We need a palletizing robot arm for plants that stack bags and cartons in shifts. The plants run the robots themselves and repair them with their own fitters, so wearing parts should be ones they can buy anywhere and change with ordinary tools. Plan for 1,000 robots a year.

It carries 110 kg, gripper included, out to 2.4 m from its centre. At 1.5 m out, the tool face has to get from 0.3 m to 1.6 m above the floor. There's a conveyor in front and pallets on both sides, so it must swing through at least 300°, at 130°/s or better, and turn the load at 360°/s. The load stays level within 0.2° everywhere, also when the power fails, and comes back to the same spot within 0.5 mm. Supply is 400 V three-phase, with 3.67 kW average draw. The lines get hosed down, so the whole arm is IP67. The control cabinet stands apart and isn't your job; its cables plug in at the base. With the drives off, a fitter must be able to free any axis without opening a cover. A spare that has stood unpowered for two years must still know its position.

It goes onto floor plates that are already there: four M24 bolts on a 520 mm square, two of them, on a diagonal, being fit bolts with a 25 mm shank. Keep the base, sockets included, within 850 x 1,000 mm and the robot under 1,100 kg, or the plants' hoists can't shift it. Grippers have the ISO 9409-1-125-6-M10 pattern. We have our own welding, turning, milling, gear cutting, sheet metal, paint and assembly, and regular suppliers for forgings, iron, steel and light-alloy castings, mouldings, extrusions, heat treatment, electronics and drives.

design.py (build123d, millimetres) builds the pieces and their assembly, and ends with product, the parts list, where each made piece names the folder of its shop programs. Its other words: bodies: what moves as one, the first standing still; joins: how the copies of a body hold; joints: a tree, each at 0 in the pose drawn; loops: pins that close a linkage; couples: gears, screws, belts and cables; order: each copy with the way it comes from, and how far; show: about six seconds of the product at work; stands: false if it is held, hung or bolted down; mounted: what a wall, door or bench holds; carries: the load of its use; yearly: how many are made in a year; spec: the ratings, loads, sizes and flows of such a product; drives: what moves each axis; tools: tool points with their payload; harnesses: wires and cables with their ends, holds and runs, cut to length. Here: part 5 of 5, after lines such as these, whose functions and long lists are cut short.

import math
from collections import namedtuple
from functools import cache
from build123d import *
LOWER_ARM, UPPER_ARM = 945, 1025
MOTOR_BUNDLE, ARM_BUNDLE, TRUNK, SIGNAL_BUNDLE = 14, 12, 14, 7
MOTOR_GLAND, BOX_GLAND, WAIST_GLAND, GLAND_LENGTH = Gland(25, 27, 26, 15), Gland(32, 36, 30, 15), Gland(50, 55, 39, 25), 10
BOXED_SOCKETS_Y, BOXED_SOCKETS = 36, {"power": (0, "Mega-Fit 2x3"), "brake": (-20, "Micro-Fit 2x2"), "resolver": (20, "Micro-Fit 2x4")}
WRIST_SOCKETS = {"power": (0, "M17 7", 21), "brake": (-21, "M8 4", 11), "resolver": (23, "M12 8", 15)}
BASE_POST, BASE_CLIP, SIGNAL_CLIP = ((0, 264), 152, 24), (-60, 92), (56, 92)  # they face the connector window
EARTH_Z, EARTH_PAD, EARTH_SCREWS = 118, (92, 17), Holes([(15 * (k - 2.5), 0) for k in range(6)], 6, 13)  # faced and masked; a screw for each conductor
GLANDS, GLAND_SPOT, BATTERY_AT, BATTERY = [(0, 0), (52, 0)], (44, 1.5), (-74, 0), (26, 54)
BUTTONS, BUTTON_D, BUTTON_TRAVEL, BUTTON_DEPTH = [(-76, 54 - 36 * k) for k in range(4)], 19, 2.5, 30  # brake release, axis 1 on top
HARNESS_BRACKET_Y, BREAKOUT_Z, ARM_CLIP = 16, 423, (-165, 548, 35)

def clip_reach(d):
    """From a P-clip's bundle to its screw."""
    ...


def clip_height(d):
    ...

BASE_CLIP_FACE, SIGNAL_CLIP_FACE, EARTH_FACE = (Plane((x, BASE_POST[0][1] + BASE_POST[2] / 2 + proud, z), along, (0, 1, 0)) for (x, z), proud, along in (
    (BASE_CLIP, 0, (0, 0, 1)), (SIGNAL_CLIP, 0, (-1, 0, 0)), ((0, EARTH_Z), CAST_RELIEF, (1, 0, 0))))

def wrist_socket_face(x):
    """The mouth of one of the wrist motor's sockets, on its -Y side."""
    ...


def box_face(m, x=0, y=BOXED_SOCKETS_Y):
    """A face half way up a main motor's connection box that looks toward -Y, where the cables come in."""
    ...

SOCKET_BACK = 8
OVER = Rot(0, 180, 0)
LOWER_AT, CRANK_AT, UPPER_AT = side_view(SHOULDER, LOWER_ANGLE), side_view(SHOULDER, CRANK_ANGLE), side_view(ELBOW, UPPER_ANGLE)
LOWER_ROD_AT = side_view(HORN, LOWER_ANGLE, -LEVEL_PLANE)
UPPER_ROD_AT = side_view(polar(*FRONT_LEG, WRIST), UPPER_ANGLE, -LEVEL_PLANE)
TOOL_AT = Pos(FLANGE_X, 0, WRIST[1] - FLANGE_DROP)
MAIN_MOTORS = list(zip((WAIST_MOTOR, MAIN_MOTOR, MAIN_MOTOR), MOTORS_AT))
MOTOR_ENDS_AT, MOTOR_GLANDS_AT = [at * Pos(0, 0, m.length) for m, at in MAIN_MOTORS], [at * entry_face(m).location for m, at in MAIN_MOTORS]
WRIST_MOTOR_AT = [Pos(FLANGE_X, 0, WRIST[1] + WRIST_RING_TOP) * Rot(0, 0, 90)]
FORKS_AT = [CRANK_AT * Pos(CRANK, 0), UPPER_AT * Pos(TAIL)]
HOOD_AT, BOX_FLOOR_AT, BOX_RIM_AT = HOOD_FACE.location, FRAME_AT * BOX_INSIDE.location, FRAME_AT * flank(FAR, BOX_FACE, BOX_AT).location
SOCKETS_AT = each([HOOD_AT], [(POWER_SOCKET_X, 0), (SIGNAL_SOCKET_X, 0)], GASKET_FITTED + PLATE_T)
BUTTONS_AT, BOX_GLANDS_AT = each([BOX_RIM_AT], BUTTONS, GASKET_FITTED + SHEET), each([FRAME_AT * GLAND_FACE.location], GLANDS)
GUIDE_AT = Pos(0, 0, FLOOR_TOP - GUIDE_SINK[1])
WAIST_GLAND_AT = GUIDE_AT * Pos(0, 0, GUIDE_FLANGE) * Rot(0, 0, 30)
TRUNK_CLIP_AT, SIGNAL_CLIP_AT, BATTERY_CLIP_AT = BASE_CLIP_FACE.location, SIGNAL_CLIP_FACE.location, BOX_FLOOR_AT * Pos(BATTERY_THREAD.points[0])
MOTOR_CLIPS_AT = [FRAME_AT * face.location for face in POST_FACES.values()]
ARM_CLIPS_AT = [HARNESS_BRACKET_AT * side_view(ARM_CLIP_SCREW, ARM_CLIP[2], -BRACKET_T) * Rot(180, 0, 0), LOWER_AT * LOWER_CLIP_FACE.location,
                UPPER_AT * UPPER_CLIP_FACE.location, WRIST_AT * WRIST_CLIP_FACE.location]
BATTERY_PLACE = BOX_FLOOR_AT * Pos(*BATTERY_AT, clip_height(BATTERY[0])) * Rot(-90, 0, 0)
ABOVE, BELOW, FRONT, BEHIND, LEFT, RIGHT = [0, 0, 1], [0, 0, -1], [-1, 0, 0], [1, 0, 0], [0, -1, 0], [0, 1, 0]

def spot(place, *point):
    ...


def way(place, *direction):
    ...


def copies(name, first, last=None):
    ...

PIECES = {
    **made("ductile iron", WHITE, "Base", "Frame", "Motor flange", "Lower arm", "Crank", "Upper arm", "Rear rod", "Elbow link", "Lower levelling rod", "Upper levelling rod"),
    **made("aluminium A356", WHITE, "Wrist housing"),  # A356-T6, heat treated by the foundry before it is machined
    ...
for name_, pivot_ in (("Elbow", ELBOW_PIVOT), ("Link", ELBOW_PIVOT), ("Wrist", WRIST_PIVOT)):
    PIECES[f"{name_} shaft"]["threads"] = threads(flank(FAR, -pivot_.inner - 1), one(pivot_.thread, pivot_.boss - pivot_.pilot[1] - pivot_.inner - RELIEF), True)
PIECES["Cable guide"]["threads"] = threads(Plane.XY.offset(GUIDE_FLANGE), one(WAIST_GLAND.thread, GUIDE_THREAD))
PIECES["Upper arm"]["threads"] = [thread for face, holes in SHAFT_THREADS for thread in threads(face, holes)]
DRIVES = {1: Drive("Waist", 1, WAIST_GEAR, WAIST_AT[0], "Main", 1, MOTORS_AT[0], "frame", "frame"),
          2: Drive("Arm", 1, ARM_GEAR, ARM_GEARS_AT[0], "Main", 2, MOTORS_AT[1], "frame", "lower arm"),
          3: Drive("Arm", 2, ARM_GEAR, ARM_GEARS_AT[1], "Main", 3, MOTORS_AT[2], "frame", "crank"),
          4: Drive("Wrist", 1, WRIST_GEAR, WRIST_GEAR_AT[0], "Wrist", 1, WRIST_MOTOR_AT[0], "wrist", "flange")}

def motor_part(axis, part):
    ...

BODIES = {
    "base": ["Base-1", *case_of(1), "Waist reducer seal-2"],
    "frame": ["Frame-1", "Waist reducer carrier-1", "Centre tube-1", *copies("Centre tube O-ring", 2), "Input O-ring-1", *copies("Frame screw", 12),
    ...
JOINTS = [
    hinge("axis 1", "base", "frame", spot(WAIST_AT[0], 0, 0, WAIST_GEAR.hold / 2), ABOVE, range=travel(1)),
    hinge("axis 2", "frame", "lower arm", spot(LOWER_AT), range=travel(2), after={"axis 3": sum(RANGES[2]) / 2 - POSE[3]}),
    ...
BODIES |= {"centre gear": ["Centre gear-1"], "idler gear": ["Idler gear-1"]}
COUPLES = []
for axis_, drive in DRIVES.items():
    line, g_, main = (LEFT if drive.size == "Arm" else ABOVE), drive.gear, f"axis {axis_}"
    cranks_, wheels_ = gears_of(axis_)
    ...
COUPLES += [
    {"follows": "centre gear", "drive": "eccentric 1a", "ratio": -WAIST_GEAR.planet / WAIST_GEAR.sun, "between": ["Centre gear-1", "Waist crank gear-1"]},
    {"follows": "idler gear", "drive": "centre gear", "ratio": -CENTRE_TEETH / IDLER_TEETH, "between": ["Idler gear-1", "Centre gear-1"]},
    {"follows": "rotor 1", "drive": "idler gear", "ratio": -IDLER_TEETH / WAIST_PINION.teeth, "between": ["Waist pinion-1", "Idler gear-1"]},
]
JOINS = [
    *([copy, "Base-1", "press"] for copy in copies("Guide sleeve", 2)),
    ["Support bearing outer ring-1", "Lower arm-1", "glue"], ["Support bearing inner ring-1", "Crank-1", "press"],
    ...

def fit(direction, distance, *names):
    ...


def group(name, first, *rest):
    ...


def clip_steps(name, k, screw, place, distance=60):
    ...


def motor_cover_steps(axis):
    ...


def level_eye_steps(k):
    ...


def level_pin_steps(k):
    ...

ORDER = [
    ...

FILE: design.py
    group("link with bearings", ["Elbow link-1"], fit(RIGHT, 60, "Link circlip-1"), fit(RIGHT, 60, "Pivot bearing outer ring-4"),
          fit(LEFT, 50, "Pivot bearing outer ring-3", "Pivot bearing inner ring-3"), fit(LEFT, 30, "Link seal-1")),
    fit(RIGHT, 100, "@link with bearings"), *(fit(RIGHT, 60, name) for name in ("Pivot bearing inner ring-4", "Pivot locknut-3", "Pivot cap-3")),
    group("lower rod with bearings", ["Lower levelling rod-1"], *level_eye_steps(1), *level_eye_steps(2)),
    fit(BEHIND, 300, "@lower rod with bearings"), *level_pin_steps(1), *level_pin_steps(2),
    group("upper rod with bearings", ["Upper levelling rod-1"], *level_eye_steps(3), *level_eye_steps(4)),
    fit(ABOVE, 300, "@upper rod with bearings"), *level_pin_steps(3), *level_pin_steps(4),
    group("battery in its clip", ["Battery clip-1"], fit(ABOVE, 60, "Battery-1")), fit(RIGHT, 150, "@battery in its clip"), fit(RIGHT, 150, "Clip screw-2"),
    fit(RIGHT, 150, *copies("Standoff", 8)), fit(RIGHT, 150, "Measurement board-1", "Brake board-1"), fit(RIGHT, 150, *copies("Board screw", 8)),
    *(fit(way(place, 0, 0, 1), 30, f"Motor gland-{k}") for k, place in enumerate(MOTOR_GLANDS_AT, 1)), fit(RIGHT, 150, *copies("Gland", 2)),
    # The harness is threaded through the six open glands here, without its plugs' housings; then the glands are tightened, and clips and covers follow.
    *clip_steps("Trunk", 1, 1, TRUNK_CLIP_AT, 260), *clip_steps("Signal", 1, 10, SIGNAL_CLIP_AT, 260), fit(RIGHT, 260, *copies("Earth screw", len(EARTH_SCREWS.points))),
    *(step for k, place in enumerate(MOTOR_CLIPS_AT, 1) for step in clip_steps("Branch", k, k + 2, place, 30)),
    *({"put": [copy], "path": [[0, lift, 0], [-500, 0, 0]]} for copy, lift in (("Arm clip-1", 20), ("Clip screw-6", 30))),
    *(step for k, (place, distance) in enumerate(zip(ARM_CLIPS_AT[1:], (180, 120, 80)), 2) for step in clip_steps("Arm", k, k + 5, place, distance)),
    *(step for axis in (1, 2, 3) for step in motor_cover_steps(axis)),
    group("connector plate", ["Connector plate-1"], fit(RIGHT, 30, "Power socket-1", "Signal socket-1"), fit(RIGHT, 40, *copies("Socket screw", 8))),
    fit(RIGHT, 40, "Connector gasket-1"), fit(RIGHT, 60, "@connector plate"), fit(RIGHT, 50, *copies("Plate screw", 6)),
    group("box cover", ["Box cover-1"], fit(RIGHT, 50, *copies("Release switch", 4), *copies("Release button", 4)), fit(LEFT, 50, *copies("Release switch nut", 4))),
    fit(RIGHT, 40, "Box gasket-1"), fit(RIGHT, 60, "@box cover"), fit(RIGHT, 40, *copies("Cover screw", 8)),
]

# ---- Wiring; pins of the plugs in their order

LINK_PINS = ("24V_LINK", "TX_P", "RX_P", "SCREEN", "SCREEN", "SCREEN", "GND", "TX_N", "RX_N", None, None, None)
RELEASE_PINS = ("24V_SERVICE", "24V_RELEASE", "PTC_0", "PTC_4", "0V", None, None, None)  # eight ways, so that no two plugs in the box are alike
RESOLVER_CORES = {"white": "EXC_P", "brown": "EXC_N", "green": "SIN_{}", "yellow": "MID", "grey": "COS_{}", "pink": "MID", "drain": "SCREEN"}
RESOLVER_PINS = [net.format(axis) for axis in DRIVES for net in RESOLVER_CORES.values()]
BRAKE_PINS = [net for axis in DRIVES for net in (f"BRAKE_{axis}", f"PTC_{axis - 1}")] + [net for axis in DRIVES for net in ("0V", f"PTC_{axis}")]
BUTTON_PINS = [*("SERVICE" for _ in DRIVES), None, *(f"BRAKE_{axis}" for axis in DRIVES), None]
BRAKE_OHMS = {1: 30, 2: 24, 3: 24, 4: 48}
PHASE_AMPS, PHASE_MM2 = {1: 8, 2: 10, 3: 10, 4: 3}, {1: 2.5, 2: 2.5, 3: 2.5, 4: 0.75}
CORE_COLOURS, BRAID_CORE = ("white", "green", "grey", "brown", "yellow", "pink"), 25


def plug(copy, kind, place, **more):
    return {"on": copy, "by": kind, "at": spot(place), "out": way(place, 0, 0, 1), "row": way(place, 1, 0, 0), **more}


def clip_hold(copy, screw, place, d):
    return {"by": copy, "at": spot(place, -clip_reach(d), 0, clip_height(d)), "along": way(place, 0, 1, 0), "after": f"Clip screw-{screw}"}


def gland_hold(copy, place, g):
    return {"by": copy, "at": spot(place, 0, 0, (g.height - GLAND_LENGTH) / 2), "along": way(place, 0, 0, 1)}


def motor_ends(axis):
    """A plug each for power, for brake and thermistor, and for the resolver."""
    if axis == 4:
        sockets = {name: (kind, WRIST_MOTOR_AT[0] * wrist_socket_face(x).location) for name, (x, kind, _) in WRIST_SOCKETS.items()}
    else:
        m, at = MAIN_MOTORS[axis - 1]
        sockets = {name: (kind, at * box_face(m, x).location) for name, (x, kind) in BOXED_SOCKETS.items()}
    return {f"{name} {axis}": plug(motor_part(axis, "housing"), *socket, fitted_in_place=True) for name, socket in sockets.items()}


def cable(kind, d, start, end, cores):
    return {"kind": f"{kind} robot cable", "d": d, "from": start, "to": end, "cores": [[net, str(a), str(b), colour, amps] for net, a, b, colour, amps in cores]}


def phases(axis):
    """Net, number in the trunk and at the power socket, pin of the motor, colour and amps."""
    return [*((f"{phase}{axis}", 3 * axis - 3 + k, k, colour, PHASE_AMPS[axis]) for k, (phase, colour) in enumerate(zip("UVW", ("brown", "black", "grey")), 1)),
            ("PE", 20 + axis, 4, "green-yellow", 0)]


def loose_cores(cores, mm2, earth=None):
    return [[net, f"earth {earth}.1" if net == "PE" else f"power.{pin}", f"jackets.{pin}", f"{mm2} mm2 PTFE flex 600 V {colour}", amps] for net, pin, _, colour, amps in cores]


def motor_cables(axis):
    """Power from the waist, resolver to the measurement board, brake and thermistor to the brake board."""
    brake = 24 / BRAKE_OHMS[axis]
    resolver = [(net.format(axis), len(RESOLVER_CORES) * (axis - 1) + k, k, colour, 0.02) for k, (colour, net) in enumerate(RESOLVER_CORES.items(), 1)]
    release = zip((2 * axis - 1 + k for k in (0, 8, 1, 9)), ("brown", "blue", "white", "black"), (brake, brake, 0.01, 0.01))
    return [cable(f"4x{PHASE_MM2[axis]} screened", 10.1 if axis < 4 else 6.9, "jackets", f"power {axis}", [*phases(axis), ("SCREEN", BRAID_CORE, 5, "drain", 0)]),
            cable("6x0.14 screened", 5, "resolvers", f"resolver {axis}", resolver),
            cable("4x0.34", 5.2, "brakes", f"brake {axis}", [(BRAKE_PINS[pin - 1], pin, k + 1, colour, load) for k, (pin, colour, load) in enumerate(release)])]


RELEASE_CORES = [(net, 13 + k, k + 1, CORE_COLOURS[k], 0.01 if "PTC" in net else 3.3) for k, net in enumerate(RELEASE_PINS) if net]

# Rails, all from the controller's cabinet, whose stop circuit opens two contactors ahead of the drives and drops the brakes:
#   U V W 1 to 4   400 V from the four drives, 8, 10, 10 and 3 A (25, 23, 23 and 8 at peak): power socket 1 to 12, and each motor's 600 V power plug
#   PE             one wire from the power socket's leading earth contact (listed as pin 20) to earth screw 6; from screws 1 to 4 one to each motor,
#                  whose bare flanges bond frame and wrist
#   SCREEN         earth screw 5, the trunk's braid and its drain, the waist gland, and each motor cable's screen to the motor's gland or plug shell;
#                  the resolver and link cables' screens by their drains, from the motors and the signal socket's shell to the measurement board's standoffs
#   24V_RELEASE    24 V 3.3 A, fuse F2 5 A: power socket, brake board J1, a diode and a 33 V clamp for each brake, J2, brake plug 1 and 2
#   24V_SERVICE    24 V, up to 1 A a brake, fuse F1 4 A: the same way, through J3 and the four release buttons in the box cover
#   PTC_0 to 4     the four motors' thermistors in series, on brake plug 3 and 4, through the brake board to the power socket
#   24V_LINK       24 V 0.15 A with the RS-422 pairs: signal socket, measurement board J1; its J2 feeds the resolver plugs
#   BATTERY        3.6 V, on which the measurement board goes on counting turns while the link is dead: its J3
HARNESSES = [
    {"name": "Manipulator harness", "after": "Gland-2",
     "ends": {"power": plug("Power socket-1", "heavy-duty 24", SOCKETS_AT[0] * Pos(0, 0, -SOCKET_BACK) * OVER, amps=16, fitted_in_place=True),
              "signal": plug("Signal socket-1", "M23 9", SOCKETS_AT[1] * Pos(0, 0, -SOCKET_BACK) * OVER, fitted_in_place=True),
              **{f"earth {k}": {"on": f"Earth screw-{k}", "by": "ring M6", "at": spot(EARTH_FACE.location, *at, 0), "out": BELOW, "row": RIGHT, "after": f"Earth screw-{k}"}
                 for k, at in enumerate(EARTH_SCREWS.points, 1)},
              "jackets": {"by": "strip", "at": spot(GUIDE_AT, 0, 0, -16), "along": ABOVE, "body": "frame"},
              # The crimped contacts go through the glands first, and into their housings in the box.
              **{name: {"board": f"{board} board-1", "ref": ref, "fitted_in_place": True}
                 for name, board, ref in (("link", "Measurement", "J1"), ("resolvers", "Measurement", "J2"), ("release", "Brake", "J1"), ("brakes", "Brake", "J2"))},
              **{name: end for axis in DRIVES for name, end in motor_ends(axis).items()}},
     "holds": {"base": clip_hold("Trunk clip-1", 1, TRUNK_CLIP_AT, TRUNK),
               "signal clip": clip_hold("Signal clip-1", 10, SIGNAL_CLIP_AT, SIGNAL_BUNDLE),
               "waist": gland_hold("Waist gland-1", WAIST_GLAND_AT, WAIST_GLAND),
               "breakout": {"at": [0, 0, BREAKOUT_Z], "along": ABOVE},
               **{f"branch {k}": clip_hold(f"Branch clip-{k}", k + 2, place, MOTOR_BUNDLE) for k, place in enumerate(MOTOR_CLIPS_AT, 1)},
               **{f"arm {k}": clip_hold(f"Arm clip-{k}", k + 5, place, ARM_BUNDLE) for k, place in enumerate(ARM_CLIPS_AT, 1)},
               **{f"motor {k}": gland_hold(f"Motor gland-{k}", place, MOTOR_GLAND) for k, place in enumerate(MOTOR_GLANDS_AT, 1)},
               **{f"box {k}": gland_hold(f"Gland-{k}", place, BOX_GLAND) for k, place in enumerate(BOX_GLANDS_AT, 1)}},
     "runs": [  # The leads behind the connector plate are long enough to draw it out and unplug it
              {"via": ["power", 270, [10, 385, 66], [45, 350, 50], [30, 312, 56], [-15, 294, 70], "base"], "cover": "ties"},
              ["signal", 290, [-50, 375, 108], [30, 350, 120], [66, 305, 128], "signal clip"], ["power", 270, [75, 390, 100], [88, 335, 85], [48, 292, 70], "earth 6"],
              *(["base", 45 + 15 * k, [x, EARTH_FACE.origin.Y + 8, BASE_CLIP[1] - 10], f"earth {k + 1}"] for k, (x, _) in enumerate(EARTH_SCREWS.points[:5])),

              # The jackets end under the waist gland. Fine-stranded cores hang loose in a screening braid from there to the base, clear of its floor, and are
              # clamped untwisted at the zero of axis 1: 550 degrees a metre if the upright part alone twists, where they bear 1300
              {"via": ["base", 575, [-110, 254, 72], [-76, 150, 68], [-22, 50, 80], [0, 0, 150], [0, 0, 250], "jackets"], "cover": "grey braid"},
              # The link's screened pairs keep to the other side of the base, and pass the waist outside the braid.
              ["signal clip", 600, [70, 260, 48], [60, 150, 60], [28, 45, 85], [15, 0, 150], [15, 0, 300], "waist"],
              ["jackets", 36.5, "waist", 40.5, "breakout"],
              {"via": ["breakout", 220, [8, 40, 492], [20, 110, 512], "box 1"], "cover": "ties"},
              {"via": ["breakout", 220, [-14, 40, 492], [-28, 110, 512], "box 2"], "cover": "ties"},
              {"via": ["breakout", 210, [40, 35, 486], "branch 1", 285, [200, 185, 520], [250, 165, 582], "motor 1"], "cover": "ties"},
              {"via": ["breakout", 265, [-55, 26, 484], [-140, 62, 488], "branch 2"], "cover": "ties"},
              {"via": ["branch 2", 530, [-232, 290, 490], [-258, 490, 545], "motor 2"], "cover": "white sleeve"},
              {"via": ["breakout", 210, [20, -55, 486], "branch 3"], "cover": "ties"},
              {"via": ["branch 3", 600, [0, -300, 485], [-215, -505, 540], "motor 3"], "cover": "white sleeve"},
              *([f"motor {axis}", length, f"{name} {axis}"] for axis in (1, 2, 3) for name, length in zip(BOXED_SOCKETS, (114, 130, 130))),
              {"via": ["breakout", 225, [-50, 18, 492], [-115, 40, 512], "arm 1"], "cover": "ties"},
              {"via": ["arm 1", 740, spot(LOWER_AT, -20, -20, -36), spot(LOWER_AT, 150, 32, -34), "arm 2", 1110, spot(LOWER_AT, 800, 10, 0), spot(UPPER_AT, -25, 10, 0),
                       spot(UPPER_AT, -120, 82, 0), spot(UPPER_AT, -320, 82, 0), "arm 3"], "cover": "braid"},
              {"via": ["arm 3", 470, spot(UPPER_AT, -950, 25, -8), "arm 4"], "cover": "braid"},
              *(["arm 4", length, f"{name} 4"] for name, length in zip(WRIST_SOCKETS, (67, 100, 86))),
              *([gland_, length, spot(BOX_FLOOR_AT, x, y, 88), end] for gland_, end, length, x, y in (
                  ("box 2", "link", 225, 0, 45), ("box 2", "resolvers", 190, 48, 45), ("box 1", "release", 200, 27, -45), ("box 1", "brakes", 200, -24, -45)))],
     "wires": [["PE", "power.20", "earth 6.1", "2.5 mm2 green-yellow"], ["SCREEN", "earth 5.1", f"jackets.{BRAID_CORE}", "2.5 mm2 PTFE flex 600 V pink"],
               *loose_cores(RELEASE_CORES, 0.75), *(core for axis in DRIVES for core in loose_cores(phases(axis), PHASE_MM2[axis], axis))],
     "cables": [*(one_cable for axis in DRIVES for one_cable in motor_cables(axis)), cable("5x0.75", 7, "jackets", "release", RELEASE_CORES),
                *(cable("2x0.14 screened", 3.2, "signal", "link", [(LINK_PINS[pin - 1], pin, pin, colour, 0.15) for pin, colour in zip((k + 1, k + 7, k + 4), (*CORE_COLOURS[k::3], "drain"))])
                  for k in range(3))]},
    {"name": "Battery lead", "after": "Board screw-8",
     "ends": {"cell": {"on": "Battery-1", "by": "lead", "at": spot(BATTERY_PLACE, 0, -BATTERY[0] / 2, BATTERY[1] / 2 - 6), "out": RIGHT},
              "backup": {"board": "Measurement board-1", "ref": "J3"}},
     "runs": [["cell", 65, "backup"]],
     "wires": [["BATTERY", "cell.1", "backup.1", "AWG24 red", 0.05], ["GND", "cell.2", "backup.2", "AWG24 black", 0.05]]},
    {"name": "Button leads", "after": "Box gasket-1",
     "ends": {"buttons": {"board": "Brake board-1", "ref": "J3"},
              **{f"switch {axis}": plug(f"Release switch-{axis}", "lead", at * Pos(0, 0, -BUTTON_DEPTH) * OVER) for axis, at in zip(DRIVES, BUTTONS_AT)}},
     "runs": [["buttons", 170, spot(BOX_FLOOR_AT, x + 4 * axis, y - 30 + 22 * axis, 52), f"switch {axis}"] for axis, (x, y) in zip(DRIVES, BUTTONS)],
     "wires": [[BUTTON_PINS[pin - 1], f"buttons.{pin}", f"switch {axis}.{k}", f"AWG22 flex {colour}", 24 / BRAKE_OHMS[axis]]
               for axis in DRIVES for k, pin, colour in ((1, axis, "red"), (2, axis + 5, CORE_COLOURS[axis]))]},
]

product = {
    "name": "Four-axis palletizing robot, 110 kg, 2.4 m",
    "yearly": 1000,
    "pieces": PIECES,
    "bodies": BODIES,
    "joins": JOINS,
    "joints": JOINTS,
    "loops": [{"between": ["rear rod", "upper arm"], "at": spot(FORKS_AT[1]), "axis": LEFT},
              {"between": ["lower rod", "link"], "at": spot(LOWER_ROD_AT, LOWER_ARM, 0, 0), "axis": LEFT},
              {"between": ["upper rod", "wrist"], "at": spot(UPPER_ROD_AT), "axis": LEFT}],
    "couples": COUPLES,
    # The waist motor gives 14 N m and 43 at peak, the arm motors 20 and 40, the wrist motor 5 and 14; the reducers pass 85%.
    # Through the parallelograms, weight and payload ask 2700 N m of axis 2 and 1550 of axis 3 at most.
    "drives": [{"joint": f"axis {axis}", "by": [f"{d.size} motor stator-{d.n}", f"{d.size} motor rotor-{d.n}"], "rated": rated, "peak": peak, "speed": speed, "brake": True}
               for (axis, d), (rated, peak, speed) in zip(DRIVES.items(), ((1630, 5000, 145), (3000, 6000, 110), (3000, 6000, 120), (240, 670, 400)))],
    "tools": [{"on": "Tool flange-1", "at": spot(TOOL_AT), "payload_kg": 110}],
    "harnesses": HARNESSES,
    "order": ORDER,
    "show": [{"move": {"axis 2": 80, "axis 3": 80}, "seconds": 1.2},
             {"move": {"axis 2": 50, "axis 3": 30}, "seconds": 0.8},
             {"move": {"axis 1": 170, "axis 2": 70, "axis 3": 35, "axis 4": 180}, "seconds": 1.5},
             {"move": {"axis 2": 105, "axis 3": 70}, "seconds": 0.8},
             {"move": {"axis 2": 60, "axis 3": 30}, "seconds": 0.7},
             {"move": {"axis 1": 0, "axis 2": 0, "axis 3": 0, "axis 4": 0}, "seconds": 1.5}],
    "carries": [{"on": ["Tool flange-1"], "newtons": 1080}],
    "stands": False,
    "mounted": ["Base-1"],
    "spec": {"grams": 925000, "volts": 400, "watts": 3670, "ip": 67, "mates": [["Tool flange-1", "PCD 125"]]},
}
